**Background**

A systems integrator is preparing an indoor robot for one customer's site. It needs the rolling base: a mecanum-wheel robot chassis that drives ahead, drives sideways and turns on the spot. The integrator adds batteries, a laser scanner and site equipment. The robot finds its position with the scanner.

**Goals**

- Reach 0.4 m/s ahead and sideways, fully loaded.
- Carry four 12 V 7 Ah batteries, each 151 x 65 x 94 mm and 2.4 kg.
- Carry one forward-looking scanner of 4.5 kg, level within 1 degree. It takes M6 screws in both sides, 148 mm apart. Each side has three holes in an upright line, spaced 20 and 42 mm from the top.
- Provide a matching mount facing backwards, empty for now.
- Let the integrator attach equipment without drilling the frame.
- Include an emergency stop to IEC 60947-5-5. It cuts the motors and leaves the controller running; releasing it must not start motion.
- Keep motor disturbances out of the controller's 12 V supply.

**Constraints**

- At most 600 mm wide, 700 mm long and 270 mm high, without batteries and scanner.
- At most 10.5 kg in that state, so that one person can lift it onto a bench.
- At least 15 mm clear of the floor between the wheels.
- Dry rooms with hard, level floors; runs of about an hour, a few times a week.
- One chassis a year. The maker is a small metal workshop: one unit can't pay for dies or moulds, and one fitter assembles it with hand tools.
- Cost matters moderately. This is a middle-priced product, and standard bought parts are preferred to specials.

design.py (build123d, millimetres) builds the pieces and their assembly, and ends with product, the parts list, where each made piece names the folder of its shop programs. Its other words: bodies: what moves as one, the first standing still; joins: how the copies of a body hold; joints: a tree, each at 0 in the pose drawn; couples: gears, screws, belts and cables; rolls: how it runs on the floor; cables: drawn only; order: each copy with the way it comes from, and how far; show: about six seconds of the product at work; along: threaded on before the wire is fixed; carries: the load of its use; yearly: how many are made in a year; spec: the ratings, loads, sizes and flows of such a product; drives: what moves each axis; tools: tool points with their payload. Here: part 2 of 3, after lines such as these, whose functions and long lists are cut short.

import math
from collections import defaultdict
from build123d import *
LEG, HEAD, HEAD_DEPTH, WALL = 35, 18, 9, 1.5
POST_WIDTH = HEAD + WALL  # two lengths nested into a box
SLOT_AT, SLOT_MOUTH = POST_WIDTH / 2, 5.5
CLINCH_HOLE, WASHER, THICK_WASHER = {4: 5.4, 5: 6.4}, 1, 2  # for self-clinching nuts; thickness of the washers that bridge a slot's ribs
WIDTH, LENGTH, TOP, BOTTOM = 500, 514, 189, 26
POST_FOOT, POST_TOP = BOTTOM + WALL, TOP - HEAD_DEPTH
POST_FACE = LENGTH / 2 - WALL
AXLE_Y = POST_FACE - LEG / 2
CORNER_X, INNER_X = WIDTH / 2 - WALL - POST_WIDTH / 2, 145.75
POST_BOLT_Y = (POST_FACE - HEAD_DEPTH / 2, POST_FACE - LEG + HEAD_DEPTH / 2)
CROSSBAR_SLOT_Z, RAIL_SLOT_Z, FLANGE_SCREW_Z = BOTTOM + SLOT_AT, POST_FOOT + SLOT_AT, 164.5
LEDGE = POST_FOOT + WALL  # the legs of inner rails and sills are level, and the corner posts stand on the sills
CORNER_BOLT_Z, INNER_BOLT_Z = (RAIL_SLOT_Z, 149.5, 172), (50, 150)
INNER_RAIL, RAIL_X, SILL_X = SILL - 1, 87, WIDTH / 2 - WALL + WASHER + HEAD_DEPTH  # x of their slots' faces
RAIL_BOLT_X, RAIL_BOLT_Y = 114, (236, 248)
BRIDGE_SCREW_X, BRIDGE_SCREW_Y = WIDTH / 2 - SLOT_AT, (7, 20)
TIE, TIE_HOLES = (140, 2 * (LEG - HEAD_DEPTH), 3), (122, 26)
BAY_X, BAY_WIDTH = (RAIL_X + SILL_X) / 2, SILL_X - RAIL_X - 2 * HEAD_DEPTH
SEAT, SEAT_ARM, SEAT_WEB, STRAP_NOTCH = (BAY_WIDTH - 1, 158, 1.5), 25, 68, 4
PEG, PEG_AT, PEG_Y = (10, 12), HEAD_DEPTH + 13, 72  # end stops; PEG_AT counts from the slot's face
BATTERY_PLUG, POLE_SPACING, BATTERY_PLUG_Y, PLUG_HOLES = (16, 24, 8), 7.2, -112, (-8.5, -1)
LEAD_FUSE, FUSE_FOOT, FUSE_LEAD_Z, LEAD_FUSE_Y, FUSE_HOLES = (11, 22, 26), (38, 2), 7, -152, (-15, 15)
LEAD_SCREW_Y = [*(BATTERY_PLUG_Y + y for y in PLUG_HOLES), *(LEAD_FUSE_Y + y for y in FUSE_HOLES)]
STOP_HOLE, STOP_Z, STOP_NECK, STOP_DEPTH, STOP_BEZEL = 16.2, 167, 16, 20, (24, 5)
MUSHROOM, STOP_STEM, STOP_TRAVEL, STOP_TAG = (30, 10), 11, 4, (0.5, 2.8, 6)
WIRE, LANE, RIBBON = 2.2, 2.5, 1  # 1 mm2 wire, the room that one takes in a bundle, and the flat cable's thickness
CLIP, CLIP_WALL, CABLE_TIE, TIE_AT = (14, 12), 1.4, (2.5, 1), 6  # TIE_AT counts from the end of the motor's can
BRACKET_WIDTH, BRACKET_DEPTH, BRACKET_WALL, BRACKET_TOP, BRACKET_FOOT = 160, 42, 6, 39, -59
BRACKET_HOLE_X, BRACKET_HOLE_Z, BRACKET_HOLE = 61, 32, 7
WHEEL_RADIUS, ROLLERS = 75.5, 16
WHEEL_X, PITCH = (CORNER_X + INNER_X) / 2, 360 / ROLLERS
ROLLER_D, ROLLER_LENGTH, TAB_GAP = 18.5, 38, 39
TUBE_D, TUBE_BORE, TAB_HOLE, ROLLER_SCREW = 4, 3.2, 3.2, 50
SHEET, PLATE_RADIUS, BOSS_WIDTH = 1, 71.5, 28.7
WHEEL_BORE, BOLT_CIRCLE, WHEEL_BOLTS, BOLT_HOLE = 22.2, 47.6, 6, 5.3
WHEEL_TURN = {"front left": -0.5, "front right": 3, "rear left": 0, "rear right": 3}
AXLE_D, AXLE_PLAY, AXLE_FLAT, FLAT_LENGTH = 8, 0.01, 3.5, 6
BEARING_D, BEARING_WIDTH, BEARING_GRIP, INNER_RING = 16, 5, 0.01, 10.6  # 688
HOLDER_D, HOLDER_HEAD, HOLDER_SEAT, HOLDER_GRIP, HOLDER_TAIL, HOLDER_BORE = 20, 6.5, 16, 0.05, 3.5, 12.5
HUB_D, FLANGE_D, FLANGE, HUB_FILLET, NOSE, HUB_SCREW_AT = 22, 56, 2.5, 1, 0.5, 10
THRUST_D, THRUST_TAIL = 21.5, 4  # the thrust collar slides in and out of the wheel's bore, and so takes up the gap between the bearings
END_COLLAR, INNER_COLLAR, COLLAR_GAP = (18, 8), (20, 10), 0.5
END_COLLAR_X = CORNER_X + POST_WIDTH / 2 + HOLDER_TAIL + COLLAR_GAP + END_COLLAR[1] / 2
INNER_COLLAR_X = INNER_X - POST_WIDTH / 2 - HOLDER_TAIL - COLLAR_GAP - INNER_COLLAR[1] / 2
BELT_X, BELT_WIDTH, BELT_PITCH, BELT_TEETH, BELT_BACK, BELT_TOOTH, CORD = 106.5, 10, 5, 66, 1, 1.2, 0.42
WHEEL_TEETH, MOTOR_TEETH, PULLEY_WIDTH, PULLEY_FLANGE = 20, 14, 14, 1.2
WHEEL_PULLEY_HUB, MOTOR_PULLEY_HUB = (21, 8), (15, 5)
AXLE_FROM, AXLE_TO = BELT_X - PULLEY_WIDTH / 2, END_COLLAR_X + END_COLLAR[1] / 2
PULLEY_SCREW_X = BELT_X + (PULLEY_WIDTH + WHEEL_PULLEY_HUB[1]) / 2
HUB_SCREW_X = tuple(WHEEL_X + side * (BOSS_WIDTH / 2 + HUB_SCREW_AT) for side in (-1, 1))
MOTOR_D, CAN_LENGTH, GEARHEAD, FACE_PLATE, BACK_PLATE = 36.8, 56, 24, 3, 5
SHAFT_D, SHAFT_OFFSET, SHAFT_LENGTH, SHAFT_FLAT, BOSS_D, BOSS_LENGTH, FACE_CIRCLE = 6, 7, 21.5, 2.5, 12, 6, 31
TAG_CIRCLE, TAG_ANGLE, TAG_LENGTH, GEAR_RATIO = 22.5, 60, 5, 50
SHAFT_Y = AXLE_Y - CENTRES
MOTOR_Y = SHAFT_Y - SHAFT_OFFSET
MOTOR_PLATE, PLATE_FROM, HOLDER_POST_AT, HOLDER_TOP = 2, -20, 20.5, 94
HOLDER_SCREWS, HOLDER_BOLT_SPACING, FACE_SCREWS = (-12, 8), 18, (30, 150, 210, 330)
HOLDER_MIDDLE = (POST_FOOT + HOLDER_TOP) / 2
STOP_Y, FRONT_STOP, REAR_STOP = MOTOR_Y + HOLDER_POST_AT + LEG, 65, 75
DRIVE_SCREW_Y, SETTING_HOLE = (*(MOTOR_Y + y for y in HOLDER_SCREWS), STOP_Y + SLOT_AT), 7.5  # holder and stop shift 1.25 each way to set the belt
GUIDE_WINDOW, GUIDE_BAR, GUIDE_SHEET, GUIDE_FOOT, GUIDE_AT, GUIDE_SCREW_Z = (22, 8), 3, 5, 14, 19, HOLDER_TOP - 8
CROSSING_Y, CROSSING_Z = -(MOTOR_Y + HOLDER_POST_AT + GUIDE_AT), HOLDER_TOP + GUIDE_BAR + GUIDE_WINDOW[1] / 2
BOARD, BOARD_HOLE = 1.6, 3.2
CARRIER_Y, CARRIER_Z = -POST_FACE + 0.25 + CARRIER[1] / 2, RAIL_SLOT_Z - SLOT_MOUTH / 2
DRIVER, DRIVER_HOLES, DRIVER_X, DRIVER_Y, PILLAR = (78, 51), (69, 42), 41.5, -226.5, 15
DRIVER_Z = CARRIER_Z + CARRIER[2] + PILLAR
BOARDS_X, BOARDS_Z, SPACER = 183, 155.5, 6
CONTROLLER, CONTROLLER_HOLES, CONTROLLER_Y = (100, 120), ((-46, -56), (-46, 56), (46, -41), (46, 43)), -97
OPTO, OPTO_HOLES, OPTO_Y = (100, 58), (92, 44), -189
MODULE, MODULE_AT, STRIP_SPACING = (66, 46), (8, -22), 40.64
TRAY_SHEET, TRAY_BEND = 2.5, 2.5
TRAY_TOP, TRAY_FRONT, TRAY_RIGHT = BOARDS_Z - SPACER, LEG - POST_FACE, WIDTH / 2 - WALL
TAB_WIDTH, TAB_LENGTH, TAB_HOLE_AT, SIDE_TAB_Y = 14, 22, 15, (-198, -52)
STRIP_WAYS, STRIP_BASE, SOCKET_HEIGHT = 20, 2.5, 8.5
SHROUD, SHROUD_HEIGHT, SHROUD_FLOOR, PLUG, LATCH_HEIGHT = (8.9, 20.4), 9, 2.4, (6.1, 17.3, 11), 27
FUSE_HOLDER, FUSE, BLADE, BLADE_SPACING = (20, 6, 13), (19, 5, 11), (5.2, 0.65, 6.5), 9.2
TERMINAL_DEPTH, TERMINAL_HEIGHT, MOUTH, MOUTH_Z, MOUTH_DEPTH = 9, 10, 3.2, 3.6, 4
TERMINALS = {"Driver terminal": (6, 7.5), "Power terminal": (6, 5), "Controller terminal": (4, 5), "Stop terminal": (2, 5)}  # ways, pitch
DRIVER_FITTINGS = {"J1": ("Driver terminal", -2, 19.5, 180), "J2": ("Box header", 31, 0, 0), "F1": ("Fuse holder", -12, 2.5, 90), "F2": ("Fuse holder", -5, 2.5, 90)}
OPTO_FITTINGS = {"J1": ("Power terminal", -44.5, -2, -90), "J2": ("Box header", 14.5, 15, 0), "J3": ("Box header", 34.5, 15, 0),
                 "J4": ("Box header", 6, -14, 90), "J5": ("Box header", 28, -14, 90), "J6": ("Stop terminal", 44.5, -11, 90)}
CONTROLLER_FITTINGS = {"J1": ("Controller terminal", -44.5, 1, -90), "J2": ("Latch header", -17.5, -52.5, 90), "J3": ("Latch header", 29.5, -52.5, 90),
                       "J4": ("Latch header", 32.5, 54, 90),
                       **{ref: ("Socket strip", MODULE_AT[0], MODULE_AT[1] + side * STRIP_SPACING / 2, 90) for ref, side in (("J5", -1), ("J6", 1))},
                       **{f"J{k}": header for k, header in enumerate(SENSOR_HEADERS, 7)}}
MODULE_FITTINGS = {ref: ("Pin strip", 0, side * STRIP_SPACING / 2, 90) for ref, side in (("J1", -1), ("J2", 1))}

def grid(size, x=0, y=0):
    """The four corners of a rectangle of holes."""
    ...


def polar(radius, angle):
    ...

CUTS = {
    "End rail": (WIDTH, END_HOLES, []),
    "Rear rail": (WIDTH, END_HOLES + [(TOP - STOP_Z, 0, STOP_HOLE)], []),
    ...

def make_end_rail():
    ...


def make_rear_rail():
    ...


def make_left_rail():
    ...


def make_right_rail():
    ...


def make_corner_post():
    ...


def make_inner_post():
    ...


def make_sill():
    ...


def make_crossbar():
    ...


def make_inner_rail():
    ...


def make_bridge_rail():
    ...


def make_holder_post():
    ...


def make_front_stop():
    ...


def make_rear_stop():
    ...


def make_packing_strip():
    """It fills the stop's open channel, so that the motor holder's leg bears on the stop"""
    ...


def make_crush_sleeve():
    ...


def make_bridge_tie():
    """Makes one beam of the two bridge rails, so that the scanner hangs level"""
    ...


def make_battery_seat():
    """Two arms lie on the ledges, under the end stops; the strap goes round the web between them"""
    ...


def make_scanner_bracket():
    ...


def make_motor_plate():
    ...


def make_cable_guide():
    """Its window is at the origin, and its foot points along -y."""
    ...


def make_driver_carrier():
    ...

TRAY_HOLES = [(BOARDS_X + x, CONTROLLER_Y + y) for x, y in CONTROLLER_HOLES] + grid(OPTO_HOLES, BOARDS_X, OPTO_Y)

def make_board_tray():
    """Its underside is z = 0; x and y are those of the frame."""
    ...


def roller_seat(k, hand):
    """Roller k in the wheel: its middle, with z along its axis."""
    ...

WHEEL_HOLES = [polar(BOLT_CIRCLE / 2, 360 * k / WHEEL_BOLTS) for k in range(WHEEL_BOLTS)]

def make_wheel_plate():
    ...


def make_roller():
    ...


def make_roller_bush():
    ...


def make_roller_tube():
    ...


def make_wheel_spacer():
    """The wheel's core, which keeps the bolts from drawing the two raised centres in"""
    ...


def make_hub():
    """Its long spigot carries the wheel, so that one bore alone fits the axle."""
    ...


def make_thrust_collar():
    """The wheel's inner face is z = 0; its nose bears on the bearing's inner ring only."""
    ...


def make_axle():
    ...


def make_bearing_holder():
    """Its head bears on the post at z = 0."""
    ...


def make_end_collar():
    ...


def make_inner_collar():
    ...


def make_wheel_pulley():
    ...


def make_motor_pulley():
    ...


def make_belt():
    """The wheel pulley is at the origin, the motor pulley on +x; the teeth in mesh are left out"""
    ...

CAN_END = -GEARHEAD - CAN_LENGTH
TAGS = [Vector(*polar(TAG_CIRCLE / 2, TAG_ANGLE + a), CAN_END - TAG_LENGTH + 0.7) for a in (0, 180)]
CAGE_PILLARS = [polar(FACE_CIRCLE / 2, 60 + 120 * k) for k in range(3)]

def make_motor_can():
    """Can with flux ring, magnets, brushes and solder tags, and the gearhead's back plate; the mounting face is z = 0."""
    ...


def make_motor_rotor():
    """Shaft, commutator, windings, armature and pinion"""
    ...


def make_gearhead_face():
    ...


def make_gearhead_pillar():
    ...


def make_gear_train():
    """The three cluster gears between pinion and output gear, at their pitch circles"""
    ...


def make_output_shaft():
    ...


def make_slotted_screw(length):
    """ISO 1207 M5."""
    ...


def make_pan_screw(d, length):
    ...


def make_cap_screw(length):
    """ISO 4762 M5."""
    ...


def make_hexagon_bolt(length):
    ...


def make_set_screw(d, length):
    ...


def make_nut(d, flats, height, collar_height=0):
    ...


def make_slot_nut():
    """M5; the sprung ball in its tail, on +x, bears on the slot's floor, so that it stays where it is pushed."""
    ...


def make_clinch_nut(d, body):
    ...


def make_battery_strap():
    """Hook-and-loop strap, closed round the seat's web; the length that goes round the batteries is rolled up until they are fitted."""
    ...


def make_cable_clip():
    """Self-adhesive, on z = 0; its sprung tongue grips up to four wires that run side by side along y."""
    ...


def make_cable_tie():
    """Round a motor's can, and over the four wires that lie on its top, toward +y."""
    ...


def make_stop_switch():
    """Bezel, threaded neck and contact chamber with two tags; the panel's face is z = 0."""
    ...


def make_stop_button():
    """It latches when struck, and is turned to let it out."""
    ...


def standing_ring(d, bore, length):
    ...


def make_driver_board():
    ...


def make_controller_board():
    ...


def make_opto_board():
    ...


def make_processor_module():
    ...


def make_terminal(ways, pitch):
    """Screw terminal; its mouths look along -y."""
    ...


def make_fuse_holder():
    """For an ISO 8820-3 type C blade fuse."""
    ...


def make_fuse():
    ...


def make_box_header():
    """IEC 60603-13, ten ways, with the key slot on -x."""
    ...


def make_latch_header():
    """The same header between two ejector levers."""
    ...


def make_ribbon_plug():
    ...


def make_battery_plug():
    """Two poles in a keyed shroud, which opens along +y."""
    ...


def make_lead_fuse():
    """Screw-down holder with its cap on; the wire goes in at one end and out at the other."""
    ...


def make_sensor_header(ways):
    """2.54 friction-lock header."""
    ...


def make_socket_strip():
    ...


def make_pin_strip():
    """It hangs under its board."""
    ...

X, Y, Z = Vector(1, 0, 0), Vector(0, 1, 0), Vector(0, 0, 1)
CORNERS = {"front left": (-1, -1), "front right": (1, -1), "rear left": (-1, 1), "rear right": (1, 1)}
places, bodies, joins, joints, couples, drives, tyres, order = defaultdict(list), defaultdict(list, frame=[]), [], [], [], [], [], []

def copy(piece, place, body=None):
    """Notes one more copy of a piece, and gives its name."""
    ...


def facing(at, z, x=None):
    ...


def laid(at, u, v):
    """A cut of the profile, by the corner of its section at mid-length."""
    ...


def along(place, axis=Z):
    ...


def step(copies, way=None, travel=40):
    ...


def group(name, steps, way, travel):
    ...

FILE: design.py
def moves(copies, *path):
    """A step that comes in by several straight moves, given from its place outward."""
    return {**step(copies), "path": [list(move) for move in path]}


def bolted(screw, nut, seats, out, grip, washer=False, body=None, beside=None):
    """Screws whose heads bear at the seats and look along out, with nuts behind the grip; these may come in from beside."""
    behind = lambda piece, depth: [copy(piece, facing(Vector(p) - out * depth, -out), body) for p in seats]
    backing = [behind("Washer M4", grip), behind(nut, grip + 0.8)] if washer else [behind(nut, grip)]
    return [step([copy(screw, facing(p, out), body) for p in seats], out, grip + 9),
            *(moves(names, -10 * out, *beside) if beside else step(names, -out, 7) for names in backing)]


def in_slot(mouth, out, way, travel, tail=None):
    """A slot nut behind the lips of a slot, slid in from the end that lies along way."""
    return step(copy("Slot nut", facing(Vector(mouth) - out * WALL, -out, tail or way)), way, travel)


def washers(piece, seats, out):
    return step([copy(piece, facing(p, out)) for p in seats], out, 10)


def clinched(d, sheet, seats, out):
    """Self-clinching nuts, pressed into the side of a sheet that looks along out."""
    names = [copy(f"Clinch nut M{d}", facing(p, out)) for p in seats]
    joins.extend([name, sheet, "press"] for name in names)
    return step(names, out, 10)


def clipped(on, at, out, across):
    """A cable clip stuck to a face that looks along out; gives its place."""
    seat = facing(at, out, across)
    name = copy("Cable clip", seat)
    joins.append([name, on, "glue"])
    order.append(step(name, out, 10) if out.Z else moves(name, HEAD * out, 2 * LEG * Z))
    return seat


def sleeved(holes, out):
    """Crush sleeves across a profile's head, flush with the side that looks along out."""
    return step([copy("Crush sleeve", facing(Vector(p) - out * HEAD / 2, out)) for p in holes], out, HEAD + 4)


def screwed(screw, mouths, out, grip):
    """Screws into slot nuts, through what lies on the slot."""
    return step([copy(screw, facing(Vector(p) + out * grip, out) * Rot(0, 0, 25)) for p in mouths], out, grip + 9)


# Lower frame: crossbars and inner rails, with the driver carrier in their slots
def crossbar(sy):
    return copy("Crossbar", laid((0, sy * (POST_FACE + HEAD_DEPTH), BOTTOM), -sy * Y, Z))


def rail_bolts(sy):
    return bolted("Screw M4x8", "Nut M4", [(sx * RAIL_BOLT_X, sy * y, POST_FOOT + WALL) for sx in (-1, 1) for y in RAIL_BOLT_Y], Z, 2 * WALL)


order += [step(crossbar(1)), step([copy("Inner rail", laid((sx * RAIL_X, 0, POST_FOOT), sx * X, Z)) for sx in (-1, 1)], Z), *rail_bolts(1)]

pillars = [p for sx in (-1, 1) for p in grid(DRIVER_HOLES, sx * DRIVER_X, DRIVER_Y)]
order += group("driver carrier", [
    step(copy("Driver carrier", Pos(0, CARRIER_Y, CARRIER_Z))),
    step([copy("Pillar", Pos(*p, DRIVER_Z - PILLAR)) for p in pillars], Z, 20),
    step([copy("Screw M3x10", facing((*p, CARRIER_Z), -Z)) for p in pillars], -Z, 15),
], -Y, 90)
order += [step(crossbar(-1), -Z), *rail_bolts(-1)]


def through_rail(sx, ys):
    """Screws that go through an inner rail from outside; the driver has a free run, since the sills come later."""
    seats = [(sx * (RAIL_X + HEAD_DEPTH), y, RAIL_SLOT_Z) for y in ys]
    return [washers("Thick washer M5", seats, sx * X), screwed("Cap screw M5x16", seats, sx * X, THICK_WASHER)]


for sx, sy in CORNERS.values():
    stop, length = ("Front stop", FRONT_STOP) if sy < 0 else ("Rear stop", REAR_STOP)
    name = copy(stop, laid((sx * RAIL_X, sy * STOP_Y, POST_FOOT + length / 2), -sx * X, sy * Y))
    packing = copy("Packing strip", laid((sx * (RAIL_X - WALL), sy * STOP_Y, POST_FOOT + HEAD / 2), -sx * X, sy * Y))
    joins.append([packing, name, "glue"])
    order += group(name.lower(), [step(name), step(packing, -sy * Y), in_slot((sx * RAIL_X, sy * DRIVE_SCREW_Y[-1], RAIL_SLOT_Z), sx * X, -Z, 30, Z)], Z, 100)
    order += through_rail(sx, [sy * DRIVE_SCREW_Y[-1]])


def post_bolts(x, sy, side, heights):
    """Where the cross bolts enter the head of the half that lies on that side."""
    return [(x + side * POST_WIDTH / 2, sy * AXLE_Y - side * (LEG - HEAD_DEPTH) / 2, z) for z in heights]


def post(piece, x, sy, wheel_side, name, nuts, bolts):
    """Two nested halves with their slot nuts, sleeves, bearing holder and bearing."""
    middle = POST_TOP - CUTS[piece][0] / 2
    halves = [copy(piece, laid((x + s * POST_WIDTH / 2, sy * AXLE_Y - s * LEG / 2, middle), s * Y, -s * X)) for s in (1, -1)]
    seat = facing((x + wheel_side * POST_WIDTH / 2, sy * AXLE_Y, WHEEL_RADIUS), wheel_side * X)
    holder, bearing = copy("Bearing holder", seat), seat * Pos(0, 0, HOLDER_HEAD - BEARING_WIDTH)
    rings = [copy("Bearing outer ring", bearing), copy("Bearing inner ring", bearing, f"{name} wheel")]
    joins.extend([holder, other, "press"] for other in (*halves, rings[0]))
    return [step(halves[0]), step(halves[1], -X),
            *(in_slot((x, sy * (AXLE_Y + face * LEG / 2), z), sy * face * Y, Z if z > middle else -Z, 60, -Z) for face, z in nuts),
            *(sleeved(post_bolts(x, sy, s, bolts), s * X) for s in (-1, 1)),
            step(holder, wheel_side * X), step(rings, wheel_side * X, 10)]


TRAY_SCREW_Z = TRAY_TOP - TAB_HOLE_AT
for name, (sx, sy) in CORNERS.items():
    steps = post("Inner post", sx * INNER_X, sy, sx, name, [(1, CROSSBAR_SLOT_Z), (1, FLANGE_SCREW_Z)] + [(-1, TRAY_SCREW_Z)] * (name == "front right"), INNER_BOLT_Z)
    for s in (-1, 1):
        steps += bolted("Screw M4x25", "Nut M4", post_bolts(sx * INNER_X, sy, s, INNER_BOLT_Z), s * X, POST_WIDTH)
    order += group(f"{name} inner post", steps, Z, 40)
    seat = (sx * INNER_X, sy * (POST_FACE + HEAD_DEPTH), CROSSBAR_SLOT_Z)
    order += [washers("Washer M5", [seat], sy * Y), screwed("Screw M5x16", [seat], sy * Y, WASHER)]

# End rails; all posts butt on their heads and legs, which sets the bearings of each axle in line
for sy, piece in ((-1, "End rail"), (1, "Rear rail")):
    order.append(step(copy(piece, laid((0, sy * LENGTH / 2, TOP), -Z, -sy * Y)), Z, 50))
    order.append(screwed("Screw M5x8", [(sx * INNER_X, sy * POST_FACE, FLANGE_SCREW_Z) for sx in (-1, 1)], sy * Y, WALL))


def corner_post(name, sx, sy):
    """It is slid on along the axle, which locates it, and only then screwed to the end rail."""
    steps = post("Corner post", sx * CORNER_X, sy, -sx, name, [(1, FLANGE_SCREW_Z)], CORNER_BOLT_Z)
    seats = [(POST_BOLT_Y[0], CORNER_BOLT_Z[-1]), *((y, CORNER_BOLT_Z[1]) for y in POST_BOLT_Y)]
    steps += bolted("Screw M4x25", "Nut M4", [(sx * (WIDTH / 2 - WALL), sy * y, z) for y, z in seats], sx * X, POST_WIDTH, washer=True)
    return [*group(f"{name} corner post", steps, sx * X, 60), screwed("Screw M5x8", [(sx * CORNER_X, sy * POST_FACE, FLANGE_SCREW_Z)], sy * Y, WALL)]


def set_screw(piece, place, flat, length, body):
    """A screw along the place's +x, with its tip on a flat."""
    seat = place * Pos(flat + length, 0, 0) * Rot(0, 90, 0)
    return step(copy(piece, seat, body), along(seat), length + 6)


def wheel(name, sx, sy):
    """A wheel with hub and axle, its corner post, collars and pulley; the top roller points at the robot's middle."""
    body, hand = f"{name} wheel", -sx * sy
    on_axle = lambda x, way=1: facing((sx * x, sy * AXLE_Y, WHEEL_RADIUS), X, Z) * Rot(0, 0, WHEEL_TURN[name]) * Rot(90 - 90 * sx * way, 0, 0)
    centre = on_axle(WHEEL_X, sx) * Rot(0, 0, -180 / WHEEL_BOLTS)
    sides = (centre * Rot(0, 0, 360 / WHEEL_BOLTS) * Rot(180, 0, 0), centre)
    unit, rollers = [copy("Wheel plate", sides[sx > 0], body), copy("Wheel back plate", sides[sx < 0], body), copy("Wheel spacer", centre, body)], []
    for k in range(ROLLERS):
        roller, seat = f"{name} roller {k + 1}", centre * roller_seat(k, hand)
        out = along(seat) * sx
        tab = out * (TAB_GAP / 2 + SHEET)
        rollers.append(copy("Roller", seat, roller))
        unit += [rollers[-1], copy("Roller bush", seat, roller), copy("Roller tube", seat, body),
                 copy("Roller screw", facing(seat.position + tab, out), body), copy("Lock nut M3", facing(seat.position - tab, -out), body)]
        joints.append({"name": roller, "type": "hinge", "on": body, "moves": roller, "at": list(seat.position), "axis": list(along(seat))})
    order.extend(group(body, [
        step(unit), step(copy("Hub", sides[sx > 0] * Pos(0, 0, BOSS_WIDTH / 2), body), sx * X, 40),
        *bolted("Screw M5x40", "Lock nut M5", [(centre * Pos(*p, -sx * BOSS_WIDTH / 2)).position for p in WHEEL_HOLES], -sx * X, BOSS_WIDTH + FLANGE, body=body),
        step(copy("Axle", on_axle(AXLE_FROM), body), sx * X, 175), set_screw("Hub screw", on_axle(HUB_SCREW_X[1]), AXLE_FLAT, 10, body),
        step(copy("Thrust collar", on_axle(WHEEL_X - BOSS_WIDTH / 2, -1), body), -sx * X, 90),
    ], sx * X, 170))
    order.extend(corner_post(name, sx, sy))
    # The hub is pushed against the outer bearing and the thrust collar against the inner one, and the collar is screwed fast there
    screw = set_screw("Hub screw", on_axle(HUB_SCREW_X[0]), AXLE_FLAT, 10, body)
    order.append(moves(screw["put"], Vector(screw["from"]) * 32, -sx * 6 * X, sy * 110 * Y))
    pulley_name = copy("Wheel pulley", on_axle(BELT_X), body)
    order.extend([
        step(copy("End collar", on_axle(END_COLLAR_X), body), sx * X, 15), set_screw("Set screw M4x5", on_axle(END_COLLAR_X), AXLE_FLAT, 5, body),
        step(copy("Inner collar", on_axle(INNER_COLLAR_X), body), -sx * X), set_screw("Set screw M4x8", on_axle(INNER_COLLAR_X), AXLE_FLAT, 8, body),
        step(pulley_name, -sx * X, 30), set_screw("Set screw M4x5", on_axle(PULLEY_SCREW_X), AXLE_FLAT, 5, body)])
    joints.append({"name": body, "type": "hinge", "on": "frame", "moves": body, "at": list(centre.position), "axis": [1, 0, 0]})
    tyres.append([body, *rollers])
    return pulley_name


def drive(name, sx, sy, wheel_pulley):
    """A gear motor on its holder, with pulley and belt; gives the places of its two solder tags."""
    shaft, rotor = f"{name} motor shaft", f"{name} rotor"
    inside = RAIL_X - MOTOR_PLATE
    motor = facing((sx * inside, sy * MOTOR_Y, WHEEL_RADIUS), sx * X, sy * Y)
    on_shaft = lambda x, way=1: facing((sx * x, sy * SHAFT_Y, WHEEL_RADIUS), way * sx * X, Z)
    can, armature, output = copy("Motor can", motor), copy("Motor rotor", motor, rotor), copy("Output shaft", on_shaft(inside), shaft)
    unit = [can, armature, output, copy("Gear train", motor), copy("Gearhead face", motor),
            *(copy("Gearhead pillar", motor * Pos(*p, -FACE_PLATE)) for p in CAGE_PILLARS)]
    post_y, pulley_name = MOTOR_Y + HOLDER_POST_AT, copy("Motor pulley", on_shaft(BELT_X, -1), shaft)
    bolts = [(sx * RAIL_X, sy * (post_y + HEAD_DEPTH / 2), HOLDER_MIDDLE + s * HOLDER_BOLT_SPACING / 2) for s in (-1, 1)]
    plate, screws = copy("Motor plate", facing((sx * (RAIL_X - MOTOR_PLATE / 2), sy * MOTOR_Y, WHEEL_RADIUS), sy * X, sy * Y)), [sy * y for y in DRIVE_SCREW_Y[:2]]
    order.extend(group(f"{name} motor", [
        step(plate), clinched(5, plate, [(sx * inside, y, RAIL_SLOT_Z) for y in screws], -sx * X),
        step(copy("Holder post", laid((sx * inside, sy * post_y, HOLDER_MIDDLE), sy * Y, -sx * X)), -sx * X),
        sleeved([Vector(p) - sx * X * (MOTOR_PLATE + HEAD) for p in bolts], -sx * X),
        *bolted("Screw M4x25", "Nut M4", bolts, sx * X, MOTOR_PLATE + HEAD, washer=True),
        step(unit, -sx * X, 45),
        step([copy("Screw M3x5", motor * Pos(*polar(FACE_CIRCLE / 2, a), MOTOR_PLATE)) for a in FACE_SCREWS], sx * X, 10),
        step(pulley_name, sx * X, 25),
        set_screw("Set screw M3x5", on_shaft(BELT_X - (PULLEY_WIDTH + MOTOR_PULLEY_HUB[1]) / 2), SHAFT_FLAT, 5, shaft),
    ], Z, 200))
    belt = copy("Belt", facing((sx * BELT_X, sy * AXLE_Y, WHEEL_RADIUS), X, -sy * Y))
    order.append({"put": [belt], "in_place": "wound"})  # an endless belt, slipped over both pulleys before the holder is screwed on
    order.extend(through_rail(sx, screws))
    joints.append({"name": shaft, "type": "hinge", "on": "frame", "moves": shaft, "at": list(on_shaft(BELT_X).position), "axis": [1, 0, 0]})
    joints.append({"name": rotor, "type": "hinge", "on": "frame", "moves": rotor, "at": list(motor.position), "axis": [1, 0, 0]})
    couples.append({"follows": shaft, "drive": f"{name} wheel", "between": [pulley_name, wheel_pulley], "belt": belt})
    couples.append({"follows": rotor, "drive": shaft, "ratio": GEAR_RATIO, "between": [armature, output], "unit": True})
    # The gear motor gives 110 rpm running light, 0.29 N m at 0.65 A and 1 N m stalled; the 14 : 20 belt passes on 95 per cent
    # Sideways at 24 kg the greased rollers (friction 0.1, rolling loss 0.03) ask 0.33 N m a wheel
    drives.append({"joint": f"{name} wheel", "by": [can, armature], "rated": 0.39, "peak": 1.35, "speed": 462})
    return [(motor * Pos(tag)).position for tag in TAGS]


wheel_pulleys = {name: wheel(name, *signs) for name, signs in CORNERS.items()}
motor_tags = {name: drive(name, *signs, wheel_pulleys[name]) for name, signs in CORNERS.items()}
GUIDE_X = RAIL_X - MOTOR_PLATE
for sx in (-1, 1):
    order.append(step(copy("Cable guide", facing((sx * GUIDE_X, CROSSING_Y, CROSSING_Z), sx * X, sx * Y)), Z))
    order += bolted("Screw M4x10", "Nut M4", [(sx * (GUIDE_X + GUIDE_SHEET), CROSSING_Y, GUIDE_SCREW_Z)], sx * X, GUIDE_SHEET + WALL)

# Sills, each with the plug and the fuse of its bay; then the battery seats and the side rails
LEAD_X = SILL_X - PEG_AT
for sx, fuse in ((-1, "Logic fuse"), (1, "Lead fuse")):
    seats = [Vector(sx * SILL_X, sy * y, RAIL_SLOT_Z) for sy in (-1, 1) for y in POST_BOLT_Y]
    behind = lambda depth: [p - sx * depth * X for p in seats]
    order += group(f"sill of the {fuse.lower()}", [
        step(copy("Sill", laid((sx * SILL_X, 0, POST_FOOT), -sx * X, Z))),
        step([copy("Battery plug", Pos(sx * LEAD_X, BATTERY_PLUG_Y, LEDGE)), copy(fuse, Pos(sx * LEAD_X, LEAD_FUSE_Y, LEDGE))], Z),
        *bolted("Screw M3x14", "Nut M3", [(sx * LEAD_X, y, LEDGE + BATTERY_PLUG[2]) for y in LEAD_SCREW_Y[:2]], Z, BATTERY_PLUG[2] + WALL),
        *bolted("Screw M3x10", "Nut M3", [(sx * LEAD_X, y, LEDGE + FUSE_FOOT[1]) for y in LEAD_SCREW_Y[2:]], Z, FUSE_FOOT[1] + WALL),
        washers("Large washer M4", seats, sx * X), step([copy("Screw M4x40", facing(p, sx * X)) for p in behind(-WASHER)], sx * X, 50),
        step([copy("Large washer M4", facing(p, -sx * X)) for p in behind(HEAD_DEPTH)], -sx * X),
    ], sx * X, 50)
    grip = HEAD_DEPTH + WASHER + POST_WIDTH
    order += [step([copy(piece, facing(p, -sx * X)) for p in behind(depth)], -sx * X, 11) for piece, depth in (("Washer M4", grip), ("Nut M4", grip + 0.8))]

    bay, pegs = Pos(sx * BAY_X, 0, LEDGE), [(sx * x, sy * PEG_Y) for x in (RAIL_X + PEG_AT, LEAD_X) for sy in (-1, 1)]
    seat, strap = copy("Battery seat", bay), copy("Battery strap", bay)
    joins.append([strap, seat, "tie"])
    order += group(seat.lower(), [step(seat), {"put": [strap], "in_place": "wound"}], Z, 200)
    order.append(step([copy("Battery stop", Pos(*p, LEDGE + SEAT[2])) for p in pegs], Z))
    order += bolted("Screw M4x20", "Nut M4", [(*p, LEDGE + SEAT[2] + PEG[1]) for p in pegs], Z, PEG[1] + SEAT[2] + WALL)
bridge_ys = sorted(sy * y for sy in (-1, 1) for y in BRIDGE_SCREW_Y)
for sx, piece in ((-1, "Left rail"), (1, "Right rail")):
    rail = copy(piece, laid((sx * WIDTH / 2, 0, TOP), -Z, -sx * X))
    order += group(piece.lower(), [step(rail), *(in_slot((sx * BRIDGE_SCREW_X, y, TOP), Z, Y, LENGTH / 2 - y) for y in bridge_ys)], Z, 50)
    for sy in (-1, 1):
        order += bolted("Screw M4x30", "Nut M4", [(sx * WIDTH / 2, sy * POST_BOLT_Y[1], CORNER_BOLT_Z[-1])], sx * X, WALL + POST_WIDTH, washer=True, beside=[-sy * 60 * Y])

# Emergency stop
stop_seat = facing((0, LENGTH / 2, STOP_Z), Y, X)
stop_unit = [copy("Stop switch", stop_seat), copy("Stop button", stop_seat, "stop button")]
order += [step(stop_unit, Y), step(copy("Stop nut", facing((0, POST_FACE, STOP_Z), -Y)), -Y)]
joints.append({"name": "stop", "type": "slide", "on": "frame", "moves": "stop button", "at": list(stop_seat.position), "axis": [0, -1, 0], "range": [0, STOP_TRAVEL], "holds_by": stop_unit})

# Clips for the leads, on the legs of the top rails; those on the right lie under the rail's head, above the board tray's tabs
RAIL_INSIDE, CLIP_Z, HIGH_CLIP_Z = WIDTH / 2 - WALL, TOP - LEG + 13, POST_TOP - CLIP[0] / 2 - 1
outer_clips = {sy: clipped("Left rail-1", (-WIDTH / 2, sy * 55, CLIP_Z), -X, Y) for sy in (-1, 1)}
left_clips = [clipped("Left rail-1", (-RAIL_INSIDE, y, CLIP_Z), X, Z) for y in (-5, -100)]
rear_clip = clipped("Rear rail-1", (75, POST_FACE, CLIP_Z), -Y, Z)
# A tie round each left motor takes the pull off the four solder tags beside it
TIE_X = -(GUIDE_X + CAN_END + TIE_AT)
for sy, can in ((-1, "Motor can-1"), (1, "Motor can-3")):
    tie = copy("Cable tie", facing((TIE_X, sy * MOTOR_Y, WHEEL_RADIUS), X, Y))
    joins.append([tie, can, "tie"])
    order.append({"put": [tie], "in_place": "tied"})


def populated(piece, place, fittings, level=BOARD):
    """A board with its fittings soldered on, built aside; gives the group's name, and each fitting's copy and place."""
    board, seats = copy(piece, place), {ref: place * Pos(x, y, level) * Rot(0, 0, turn) for ref, (_, x, y, turn) in fittings.items()}
    names = {ref: copy(fittings[ref][0], seat) for ref, seat in seats.items()}
    joins.extend([name, board, "solder"] for name in names.values())
    order.append({"group": board.lower(), "steps": [step(board), step(names.values(), Z if level else -Z, 10)]})
    return "@" + board.lower(), {ref: (names[ref], seats[ref]) for ref in fittings}


def plugged(piece, sockets, height):
    """Fuses or plugs pushed into their sockets from above."""
    names = [copy(piece, seat * Pos(0, 0, height)) for _, seat in sockets]
    joins.extend([name, socket, "press"] for name, (socket, _) in zip(names, sockets))  # spring contacts grip them, and they pull out by hand
    return step(names, Z, 30)


# Boards
left_driver, on_left = populated("Driver board", Pos(-DRIVER_X, DRIVER_Y, DRIVER_Z), DRIVER_FITTINGS)
right_driver, on_right = populated("Driver board", Pos(DRIVER_X, DRIVER_Y, DRIVER_Z), DRIVER_FITTINGS)
order += [step(left_driver, Z, 20), step(right_driver, Z, 20), step([copy("Screw M3x10", Pos(*p, DRIVER_Z + BOARD)) for p in pillars], Z, 40),
          plugged("Fuse", [on[ref] for on in (on_left, on_right) for ref in ("F1", "F2")], FUSE_HOLDER[2])]
controller, on_controller = populated("Controller board", Pos(BOARDS_X, CONTROLLER_Y, BOARDS_Z), CONTROLLER_FITTINGS)
opto, on_opto = populated("Opto board", Pos(BOARDS_X, OPTO_Y, BOARDS_Z), OPTO_FITTINGS)
module_z = BOARDS_Z + BOARD + SOCKET_HEIGHT + STRIP_BASE
module, on_module = populated("Processor module", Pos(BOARDS_X + MODULE_AT[0], CONTROLLER_Y + MODULE_AT[1], module_z), MODULE_FITTINGS, 0)
joins += [[on_module[pins][0], on_controller[sockets][0], "press"] for pins, sockets in (("J1", "J5"), ("J2", "J6"))]  # spring contacts
tray, tab_screws = copy("Board tray", Pos(0, 0, TRAY_TOP - TRAY_SHEET)), [Vector(TRAY_RIGHT, y, TRAY_TOP - TRAY_SHEET + TAB_HOLE_AT) for y in SIDE_TAB_Y]
order += [{"group": "tray", "steps": [
    step(tray), clinched(4, tray, [p - TRAY_SHEET * X for p in tab_screws], -X),
    step([copy("Spacer", Pos(*p, TRAY_TOP)) for p in TRAY_HOLES], Z, 10),
    step(controller, Z, 20), step(opto, Z, 20),
    *bolted("Screw M3x14", "Nut M3", [(*p, BOARDS_Z + BOARD) for p in TRAY_HOLES], Z, BOARD + SPACER + TRAY_SHEET),
    step(module, Z, 30),
]}, moves("@tray", 100 * Y, -30 * X, 90 * Z)]
order.append(screwed("Screw M5x8", [(INNER_X, TRAY_FRONT, TRAY_SCREW_Z)], Y, TRAY_SHEET))
order.append(screwed("Screw M4x8", tab_screws, X, WALL))
right_clips = [clipped("Right rail-1", (RAIL_INSIDE, y, HIGH_CLIP_Z), -X, Z) for y in (-165, -75, 60, 180)]
tray_clips = [clipped(tray, (x, -146, TRAY_TOP - TRAY_SHEET), -Z, Y) for x in (215, 160)]
RIBBONS = [(on_controller["J2"], on_opto["J2"]), (on_controller["J3"], on_opto["J3"]), (on_opto["J4"], on_left["J2"]), (on_opto["J5"], on_right["J2"])]
order.append(plugged("Ribbon plug", [socket for ends in RIBBONS for socket in ends], SHROUD_FLOOR))

# Bridge and scanner brackets
for sy in (-1, 1):
    mouths = [(sx * BRACKET_HOLE_X, sy * LEG, TOP + SLOT_AT) for sx in (-1, 1)]
    order.append(step(copy("Bridge rail", laid((0, sy * LEG, TOP), -sy * Y, Z)), Z))
    order.append(screwed("Screw M5x8", [(sx * BRIDGE_SCREW_X, sy * y, TOP) for sx in (-1, 1) for y in BRIDGE_SCREW_Y], Z, WALL))
    order += [in_slot(p, sy * Y, sx * X, WIDTH / 2) for sx, p in zip((-1, 1), mouths)]
    order.append(step(copy("Scanner bracket", facing((0, sy * LEG, TOP + SLOT_AT), Z, sy * X)), Z, 90))
    order.append(screwed("Screw M5x12", mouths, sy * Y, BRACKET_WALL))
order.append(step(copy("Bridge tie", Pos(0, 0, TOP - TIE[2])), -Z, 60))
order += bolted("Screw M4x8", "Nut M4", [(*p, TOP + WALL) for p in grid(TIE_HOLES)], Z, WALL + TIE[2])


# ---------------------------------------------------------------- wiring

# The four leads of each motor pair are left long: from the tie they go up to the left rail in two arcs, clear of the batteries' room
LOOPS = {
    -1: ([(-36, -110, 102), (-55, -104, 117), (-86, -96, 122), (-147, -82, 149), (-198, -70, 177)],
         [(-40, -103, 100), (-76, -101, 107), (-150, -93, 112), (-178, -87, 116), (-205, -73, 143), (-214, -57, 174)]),
    1: ([(-33, 93, 93), (-49, 79, 74), (-78, 76, 74), (-115, 75, 86), (-185, 76, 91), (-207, 74, 113), (-214, 58, 160)],
        [(-40, 107, 107), (-72, 92, 114), (-100, 85, 124), (-154, 75, 149), (-200, 66, 174)]),
}
cables = []


def headings(points):
    """The way that a smooth line runs at each of its points."""
    legs = [(b - a).normalized() for a, b in zip(points, points[1:])]
    return [(a + b).normalized() for a, b in zip(legs[:1] + legs, legs + legs[-1:])]


def aimed(point, way):
    """A point that a cable passes in a given direction."""
    return {"at": Vector(point), "way": Vector(way).normalized()}


def cable(d, finish, *points):
    """Its first and last two points lie straight on a terminal's or plug's axis."""
    given = {k: p["way"] for k, p in enumerate(points) if isinstance(p, dict)}
    points = [p["at"] if k in given else Vector(p) for k, p in enumerate(points)]
    ways = headings(points)
    ways[1], ways[-2] = ways[0], ways[-1]
    cables.append({"d": d, "finish": finish, "through": [["frame", [round(v, 2) for v in p], [round(v, 3) for v in given.get(k, ways[k])]] for k, p in enumerate(points)]})


def beside(path, distance, side=Y):
    """The same path, a little to one side."""
    points = [Vector(p) for p in path]
    for point, way in zip(points, headings(points)):
        side = (side - way * side.dot(way)).normalized()
        yield point + side * distance


def through_clip(seat, lane, way):
    """Under a clip's tongue; the lanes count from its middle."""
    middle = (seat * Pos(LANE * lane, 0, CLIP_WALL + WIRE / 2)).position
    return [aimed(middle + way * side * (CLIP[1] / 2 + 1), way) for side in (-1, 1)]


def mouth(terminal, way):
    """A point under the screw of one way, and one straight before it."""
    name, seat = terminal
    ways, pitch = TERMINALS[name.rsplit("-", 1)[0]]
    return [(seat * Pos(pitch * (way - (ways + 1) / 2), y - TERMINAL_DEPTH / 2, MOUTH_Z)).position for y in (MOUTH_DEPTH, -4)]


def in_lane(x, lane, upper):
    """The crossing wires lie side by side in two rows; those bound for the far side take the upper one."""
    return Vector(x, CROSSING_Y + LANE * lane, CROSSING_Z - LANE * (not upper))


def through_guide(side, lane, upper):
    """Inward through the left (-1) or right (1) guide."""
    return [in_lane(side * (GUIDE_X + x), lane, upper) for x in (24, 10, -2)]


def down_to(driver, way, coming):
    """In from the left (-1) or right (1), down behind the motor holder's stop, and up into a driver's terminal."""
    end, before = mouth(driver["J1"], way)
    sx = math.copysign(1, end.X)
    lane, far = sx * (way - 3.5), sx != coming
    gate = sx * (42 - LANE * lane)
    drop = in_lane(gate + sx * 22, lane, far)
    across = [drop + coming * x * X for x in (45, 20)] if far else []
    return [*through_guide(coming, lane, far), *across, drop + (coming * 5, 0, -6), drop - 22 * Z, (drop.X - sx * 3, drop.Y + 2, 40), (gate, CROSSING_Y - 15, 30),
            ((gate + end.X) / 2, CROSSING_Y - 32, 45), before, end]


def over_left_rail(sy, tag, lane):
    """From a solder tag under the tie, along one of the arcs, and close round the left rail."""
    across, clip, second = LANE * lane, outer_clips[sy], lane > 0
    y, outside = clip.position.Y + across, -WIDTH / 2 - CLIP_WALL - WIRE / 2
    rise = [(tag.X, sy * MOTOR_Y + 2.5 * across, WHEEL_RADIUS + 3)] * (tag.Z < WHEEL_RADIUS) or [tag + 2 * Z]
    lie = math.sqrt(((MOTOR_D - 1 + WIRE) / 2) ** 2 - across ** 2)
    path = [tag, *rise, *(aimed((x, sy * MOTOR_Y + across, WHEEL_RADIUS + lie), -X) for x in (TIE_X + TIE_AT, TIE_X - 2)),
            *beside(LOOPS[sy][second], LANE * (lane + 1 - 2 * second)), aimed((HEAD - WIDTH / 2, y, TOP + 4), (-4, 0, 1)),
            aimed((outside + 7, y, TOP + 4.5), -X), aimed((outside, y, TOP - 3), -Z), *through_clip(clip, lane, -Z), aimed((outside, y, TOP - LEG), -Z), aimed((outside + 6, y, TOP - LEG - 5), X)]
    if sy > 0:
        path += [(-236 + across / 2, y - 14 - across / 2, 153 - across / 2), (-241, 22, CLIP_Z - 3 - across), *(p for seat in left_clips for p in through_clip(seat, -lane, -Y)),
                 *beside([(-232, -128, 152), (-200, -140, 126)], -across, Z)]
    else:
        path += beside([(-228, -66, 143), (-222, -100, 122), (-196, -130, 112)], across, (X + Y).normalized())
    return path


# From there they go on to their driver; their loose ends are dressed close to the rail
for sy, end in ((-1, "front"), (1, "rear")):
    first = 5 if sy < 0 else 1
    leads = [(tag, driver, first + k) for side, driver in (("left", on_left), ("right", on_right)) for k, tag in enumerate(motor_tags[f"{end} {side}"])]
    for tag, driver, way in leads:
        lane = math.copysign(0.5 + (tag.Z < WHEEL_RADIUS), tag.Y - sy * MOTOR_Y)
        cable(WIRE, "red plastic", *over_left_rail(sy, tag, lane), *down_to(driver, way, -1))

# Supply of the drivers
for driver, ways in ((on_left, {2: 3, 4: 4}), (on_right, {3: 3, 5: 4})):
    for out, way in ways.items():
        start, clear = mouth(on_opto["J1"], out)
        cable(WIRE, "red plastic", start, clear, clear + (-14, 4, -14), (124, CROSSING_Y - LANE * (out + 1), 116), *down_to(driver, way, 1))

def from_bay(sx):
    """Wires a bay's plug to its fuse; gives the start of the plus and the minus lead, which turn up in front of the holder."""
    plus, minus = (Vector(sx * LEAD_X + side * POLE_SPACING / 2, BATTERY_PLUG_Y - BATTERY_PLUG[1] / 2, LEDGE + BATTERY_PLUG[2] / 2) for side in (-1, 1))
    fuse_in, fuse_out = (Vector(sx * LEAD_X, LEAD_FUSE_Y + side * LEAD_FUSE[1] / 2, LEDGE + FUSE_LEAD_Z) for side in (1, -1))
    cable(WIRE, "red plastic", plus, plus - 2 * Y, fuse_in + 2 * Y, fuse_in)
    return ([fuse_out, fuse_out - 2 * Y, aimed(fuse_out + (0, -11, 10), Z)],
            [minus, minus - 2 * Y, aimed(fuse_in + (8, -2, -2), -Y), aimed(fuse_out + (8, -2, -2), -Y), aimed(fuse_out + (6, -11, 10), Z)])


# The motors' circuit comes from the right bay, along the underside of the tray; the controller's comes from the left bay
for lead, lane, way in zip(from_bay(1), (-0.5, 0.5), (6, 1)):
    end, before = mouth(on_opto["J1"], way)
    cable(WIRE, "red plastic", *lead, (LEAD_X + 1 + 3 * lane, -162, 115), *(p for seat in tray_clips for p in through_clip(seat, lane, -X)),
          *([(130, -149, 140), (112, -180, 140), (110, -200, 152)] if way == 6 else [(132, -145, 144), (118, -158, 150), (118, -174, 158)]), before, end)
for lead, way, upper in zip(from_bay(-1), (1, 2), (True, False)):
    (end, before), shift = mouth(on_controller["J1"], way), LANE * upper
    cable(WIRE, "red plastic", *lead, (-231 - shift, -160, 78 + shift), (-212, -140, 96 + shift), *through_guide(-1, 3.5, upper), *through_guide(1, 3.5, upper)[::-1],
          (120 - shift, -128, 112), (114 - shift, before.Y - 12, 142), before, end)

# The stop's loop runs under the right rail's head to the rear rail
for way, lane in ((1, 0.5), (2, 1.5)):
    start, clear = mouth(on_opto["J6"], way)
    lift, tag = LANE * (lane - 1), (stop_seat * Pos(0, 3 * LANE * (1 - lane), -STOP_DEPTH - STOP_TAG[2] + 1)).position
    cable(WIRE, "light grey plastic", start, clear, clear + (3, 6, 8 + lift), *(p for seat in right_clips for p in through_clip(seat, lane, Y)),
          aimed((226, 210, 172 + lift), -X), aimed((140, 214, 172 + lift), -X), *through_clip(rear_clip, lane - 1, -X), (36, 236, STOP_Z + lift), tag + (11, -9, 0), tag - 2 * Y, tag)

# Flat cables
for ends in RIBBONS:
    a, b = ((seat * Pos(0, 0, SHROUD_FLOOR + PLUG[2])).position for _, seat in ends)
    over = [(a + b) / 2 + 11 * Z] if abs(a.Z - b.Z) < 1 else [a + (-9, -7, 8), (130, a.Y - 12, 170), (b.X + 25, b.Y, 150), (b.X, b.Y, 120)]
    cable(RIBBON, "grey plastic", a, a + Z, *over, b + Z, b)


def copies(piece, shape):
    return [place * shape for place in places[piece]]


if __name__ == "__main__":
    assembly = Compound(children=[
        *copies("End rail", make_end_rail()),  # End rail
        *copies("Rear rail", make_rear_rail()),  # Rear rail
        *copies("Left rail", make_left_rail()),  # Left rail
        *copies("Right rail", make_right_rail()),  # Right rail
        *copies("Corner post", make_corner_post()),  # Corner post
        *copies("Inner post", make_inner_post()),  # Inner post
        *copies("Sill", make_sill()),  # Sill
        *copies("Crossbar", make_crossbar()),  # Crossbar
        *copies("Inner rail", make_inner_rail()),  # Inner rail
        *copies("Bridge rail", make_bridge_rail()),  # Bridge rail
        *copies("Holder post", make_holder_post()),  # Holder post
        *copies("Front stop", make_front_stop()),  # Front stop
        *copies("Rear stop", make_rear_stop()),  # Rear stop
        *copies("Packing strip", make_packing_strip()),  # Packing strip
        *copies("Crush sleeve", make_crush_sleeve()),  # Crush sleeve
        *copies("Bridge tie", make_bridge_tie()),  # Bridge tie
        *copies("Battery seat", make_battery_seat()),  # Battery seat
        *copies("Cable guide", make_cable_guide()),  # Cable guide
        *copies("Motor plate", make_motor_plate()),  # Motor plate
        *copies("Scanner bracket", make_scanner_bracket()),  # Scanner bracket
        *copies("Driver carrier", make_driver_carrier()),  # Driver carrier
        *copies("Board tray", make_board_tray()),  # Board tray
        *copies("Wheel plate", make_wheel_plate()),  # Wheel plate
        *copies("Wheel back plate", make_wheel_plate()),  # Wheel back plate
        *copies("Wheel spacer", make_wheel_spacer()),  # Wheel spacer
        *copies("Roller", make_roller()),  # Roller
        *copies("Roller bush", make_roller_bush()),  # Roller bush
        *copies("Roller tube", make_roller_tube()),  # Roller tube
        *copies("Hub", make_hub()),  # Hub
        *copies("Thrust collar", make_thrust_collar()),  # Thrust collar
        *copies("Axle", make_axle()),  # Axle
        *copies("Bearing holder", make_bearing_holder()),  # Bearing holder
        *copies("End collar", make_end_collar()),  # End collar
        *copies("Inner collar", make_inner_collar()),  # Inner collar
        *copies("Driver board", make_driver_board()),  # Driver board
        *copies("Controller board", make_controller_board()),  # Controller board
        *copies("Opto board", make_opto_board()),  # Opto board
        *copies("Processor module", make_processor_module()),  # Processor module
        *copies("Driver terminal", make_terminal(*TERMINALS["Driver terminal"])),  # Driver terminal
        *copies("Power terminal", make_terminal(*TERMINALS["Power terminal"])),  # Power terminal
        *copies("Controller terminal", make_terminal(*TERMINALS["Controller terminal"])),  # Controller terminal
        *copies("Stop terminal", make_terminal(*TERMINALS["Stop terminal"])),  # Stop terminal
        *copies("Fuse holder", make_fuse_holder()),  # Fuse holder
        *copies("Fuse", make_fuse()),  # Fuse
        *copies("Box header", make_box_header()),  # Box header
        *copies("Latch header", make_latch_header()),  # Latch header
        *copies("Ribbon plug", make_ribbon_plug()),  # Ribbon plug
        *copies("Battery plug", make_battery_plug()),  # Battery plug
        *copies("Lead fuse", make_lead_fuse()),  # Lead fuse
        *copies("Logic fuse", make_lead_fuse()),  # Logic fuse
        *copies("Stop switch", make_stop_switch()),  # Stop switch
        *copies("Stop button", make_stop_button()),  # Stop button
        *copies("Stop nut", make_nut(STOP_NECK, 19, 4)),  # Stop nut
        *copies("Battery stop", standing_ring(PEG[0], 4.3, PEG[1])),  # Battery stop
        *copies("Battery strap", make_battery_strap()),  # Battery strap
        *copies("Cable clip", make_cable_clip()),  # Cable clip
        *copies("Cable tie", make_cable_tie()),  # Cable tie
        *copies("Narrow sensor header", make_sensor_header(2)),  # Narrow sensor header
        *copies("Wide sensor header", make_sensor_header(4)),  # Wide sensor header
        *copies("Socket strip", make_socket_strip()),  # Socket strip
        *copies("Pin strip", make_pin_strip()),  # Pin strip
        *copies("Bearing inner ring", standing_ring(INNER_RING, AXLE_D, BEARING_WIDTH)),  # Bearing inner ring
        *copies("Bearing outer ring", standing_ring(BEARING_D, INNER_RING + 0.4, BEARING_WIDTH)),  # Bearing outer ring
        *copies("Wheel pulley", make_wheel_pulley()),  # Wheel pulley
        *copies("Motor pulley", make_motor_pulley()),  # Motor pulley
        *copies("Belt", make_belt()),  # Belt
        *copies("Motor can", make_motor_can()),  # Motor can
        *copies("Motor rotor", make_motor_rotor()),  # Motor rotor
        *copies("Gearhead face", make_gearhead_face()),  # Gearhead face
        *copies("Gearhead pillar", make_gearhead_pillar()),  # Gearhead pillar
        *copies("Gear train", make_gear_train()),  # Gear train
        *copies("Output shaft", make_output_shaft()),  # Output shaft
        *copies("Pillar", make_nut(3, 5.5, PILLAR)),  # Pillar
        *copies("Spacer", standing_ring(6, BOARD_HOLE, SPACER)),  # Spacer
        *copies("Slot nut", make_slot_nut()),  # Slot nut
        *copies("Clinch nut M4", make_clinch_nut(4, 7.9)),  # Clinch nut M4
        *copies("Clinch nut M5", make_clinch_nut(5, 8.7)),  # Clinch nut M5
        *copies("Cap screw M5x16", make_cap_screw(16)),  # Cap screw M5x16
        *copies("Screw M5x8", make_slotted_screw(8)),  # Screw M5x8
        *copies("Screw M5x12", make_slotted_screw(12)),  # Screw M5x12
        *copies("Screw M5x16", make_slotted_screw(16)),  # Screw M5x16
        *copies("Screw M5x40", make_slotted_screw(40)),  # Screw M5x40
        *copies("Screw M4x8", make_pan_screw(4, 8)),  # Screw M4x8
        *copies("Screw M4x10", make_pan_screw(4, 10)),  # Screw M4x10
        *copies("Screw M4x20", make_pan_screw(4, 20)),  # Screw M4x20
        *copies("Screw M4x25", make_pan_screw(4, 25)),  # Screw M4x25
        *copies("Screw M4x30", make_pan_screw(4, 30)),  # Screw M4x30
        *copies("Screw M4x40", make_pan_screw(4, 40)),  # Screw M4x40
        *copies("Screw M3x5", make_pan_screw(3, 5)),  # Screw M3x5
        *copies("Screw M3x10", make_pan_screw(3, 10)),  # Screw M3x10
        *copies("Screw M3x14", make_pan_screw(3, 14)),  # Screw M3x14
        *copies("Roller screw", make_pan_screw(3, ROLLER_SCREW)),  # Roller screw
        *copies("Hub screw", make_hexagon_bolt(10)),  # Hub screw
        *copies("Set screw M4x5", make_set_screw(4, 5)),  # Set screw M4x5
        *copies("Set screw M4x8", make_set_screw(4, 8)),  # Set screw M4x8
        *copies("Set screw M3x5", make_set_screw(3, 5)),  # Set screw M3x5
        *copies("Washer M4", standing_ring(9, 4.3, 0.8)),  # Washer M4
        *copies("Washer M5", standing_ring(10, 5.3, WASHER)),  # Washer M5
        *copies("Large washer M4", standing_ring(12, 4.3, WASHER)),  # Large washer M4
        *copies("Thick washer M5", standing_ring(15, 5.3, THICK_WASHER)),  # Thick washer M5
        *copies("Nut M3", make_nut(3, 5.5, 2.4)),  # Nut M3
        *copies("Nut M4", make_nut(4, 7, 3.2)),  # Nut M4
        *copies("Lock nut M3", make_nut(3, 5.5, 2.4, 1.6)),  # Lock nut M3
        *copies("Lock nut M5", make_nut(5, 8, 4.7, 1.5)),  # Lock nut M5
    ])


def made(name, material, finish, **more):
    return {name: {"folder": name.lower().replace(" ", "_"), "material": material, "finish": finish, **more}}


def moulded(name, sold_as, grams, finish="black plastic"):
    return {name: {"bought": sold_as, "material": "PA6", "finish": finish, "grams": grams}}


def thread(male, d, start, end):
    return {"male": male, "d": d, "pitch": {3: 0.5, 4: 0.7, 5: 0.8, 16: 1}[d], "from": list(start), "to": list(end)}


def radial_thread(d, z, bore, outside, angle=0):
    return [thread(False, d, (*polar(outside / 2, angle), z), (*polar(bore / 2, angle), z))]


GEAR_MOTOR = "DC gear motor RB-35, 12 V 9 W, 50:1 spur gearbox, 110 rpm"
MECANUM_WHEEL = "6 inch mecanum wheel, left or right hand, bore 22.2, 16 rubber rollers on brass bushes packed with PTFE grease"
EMERGENCY_STOP = "emergency stop switch, 16 mm, mushroom 30, latching, turn to release, one positive-opening NC contact 3 A 30 V"

product = {
    "name": "Mecanum-wheel robot chassis",
    "yearly": 1,  # a one-off, so no piece takes a die or mould of its own
    "pieces": {
        **{name: made(name, "aluminium 6063-T6", "aluminium")[name] for name in CUTS},
        **made("Crush sleeve", "stainless steel 304", "stainless steel"),
        **made("Bridge tie", "aluminium 6061-T6", "aluminium"),
        **made("Packing strip", "aluminium 6061-T6", "aluminium"),
        **made("Cable guide", "acetal (POM)", "black plastic"),
        **made("Motor plate", "aluminium 6061-T6", "aluminium"),
        **made("Scanner bracket", "aluminium 6063-T6", "black paint"),
        **made("Driver carrier", "ABS", "grey plastic"),
        **made("Board tray", "aluminium 5052-H32", "black paint"),
        **made("Battery seat", "aluminium 5052-H32", "aluminium"),
        **made("Hub", "aluminium 6061-T6", "aluminium", threads=radial_thread(4, HUB_SCREW_AT, AXLE_D, HUB_D, 180 / WHEEL_BOLTS)),
        **made("Thrust collar", "aluminium 6061-T6", "aluminium", threads=radial_thread(4, HUB_SCREW_AT, AXLE_D, THRUST_D)),
        **made("Axle", "stainless steel 303", "stainless steel"),
        **made("Bearing holder", "aluminium 6061-T6", "dark grey anodised aluminium"),
        **made("End collar", "aluminium 6061-T6", "aluminium", threads=radial_thread(4, 0, AXLE_D, END_COLLAR[0])),
        **made("Inner collar", "aluminium 6061-T6", "aluminium", threads=radial_thread(4, 0, AXLE_D, INNER_COLLAR[0])),
        **made("Driver board", "FR4", "#1f8a54 plastic"),
        **made("Controller board", "FR4", "#7d9468 plastic"),
        **made("Opto board", "FR4", "black plastic"),
        **made("Processor module", "FR4", "#2f7a62 plastic"),
        **{name: moulded(name, f"screw terminal block, {ways} ways, pitch {pitch}, 16 A", 1.2 * ways)[name] for name, (ways, pitch) in TERMINALS.items()},
        **moulded("Fuse holder", "blade fuse holder for boards, with spring clips, 30 A", 3),
        **moulded("Fuse", "blade fuse 10 A 32 V", 1.4, "red plastic"),
        **moulded("Box header", "box header 2 x 5, pitch 2.54", 1.3),
        **moulded("Latch header", "box header 2 x 5 with ejector levers, pitch 2.54", 3),
        **moulded("Ribbon plug", "keyed ribbon cable plug 2 x 5, pitch 2.54", 1.2),
        **moulded("Battery plug", "screw-down battery plug 12 V 30 A, two poles, keyed", 6, "red plastic"),
        **moulded("Lead fuse", "screw-down holder with cap and mini blade fuse 15 A 32 V", 7),
        **moulded("Logic fuse", "screw-down holder with cap and mini blade fuse 2 A 32 V", 7),
        "Stop switch": {**moulded("Stop switch", EMERGENCY_STOP, 8, "yellow plastic")["Stop switch"], "threads": [thread(True, STOP_NECK, (0, 0, 0), (0, 0, -STOP_DEPTH))]},
        **moulded("Stop button", EMERGENCY_STOP, 5, "red plastic"),
        "Stop nut": {**moulded("Stop nut", "panel nut M16 x 1", 1)["Stop nut"], "threads": [thread(False, STOP_NECK, (0, 0, 0), (0, 0, 4))]},
        **moulded("Cable clip", "self-adhesive flat cable clip 14 x 12", 0.6, "grey plastic"),
        **moulded("Cable tie", "cable tie 2.5 x 160", 0.4, "white plastic"),
        "Battery strap": {"bought": "hook-and-loop strap 20 x 600", "material": "fabric", "finish": "black fabric", "grams": 10},
        "Battery stop": {"bought": "spacer 4.3 x 10 x 12", "material": "aluminium", "finish": "aluminium", "grams": 2.1},
        **moulded("Narrow sensor header", "friction-lock header, 2 ways, pitch 2.54", 0.3, "#e8dcb8 plastic"),
        **moulded("Wide sensor header", "friction-lock header, 4 ways, pitch 2.54", 0.6, "#e8dcb8 plastic"),
        **moulded("Socket strip", "socket strip 1 x 20, pitch 2.54", 1.6),
        **moulded("Pin strip", "pin strip 1 x 20, pitch 2.54", 1.2),
        **{name: {"bought": MECANUM_WHEEL, "material": material, "finish": finish, "grams": grams} for name, material, finish, grams in (
            ("Wheel plate", "steel", "zinc steel", 166), ("Wheel back plate", "steel", "zinc steel", 166), ("Wheel spacer", "acetal (POM)", "grey plastic", 73),
            ("Roller", "rubber", "black rubber", 9.8), ("Roller bush", "brass", "brass", 4.7),
            ("Roller tube", "stainless steel 304", "stainless steel", 1.4), ("Roller screw", "steel", "zinc steel", 2.5), ("Lock nut M3", "steel", "zinc steel", 0.5))},
        "Bearing inner ring": {"bought": "BEARING 688"},
        "Bearing outer ring": {"bought": "BEARING 688"},
        "Wheel pulley": {"bought": "timing pulley T5, 20 teeth, for a 10 belt, bore 8", "material": "aluminium", "finish": "aluminium", "grams": 30,
                         "threads": radial_thread(4, PULLEY_SCREW_X - BELT_X, AXLE_D, WHEEL_PULLEY_HUB[0])},
        "Motor pulley": {"bought": "timing pulley T5, 14 teeth, for a 10 belt, bore 6", "material": "aluminium", "finish": "aluminium", "grams": 14,
                         "threads": radial_thread(3, (PULLEY_WIDTH + MOTOR_PULLEY_HUB[1]) / 2, SHAFT_D, MOTOR_PULLEY_HUB[0])},
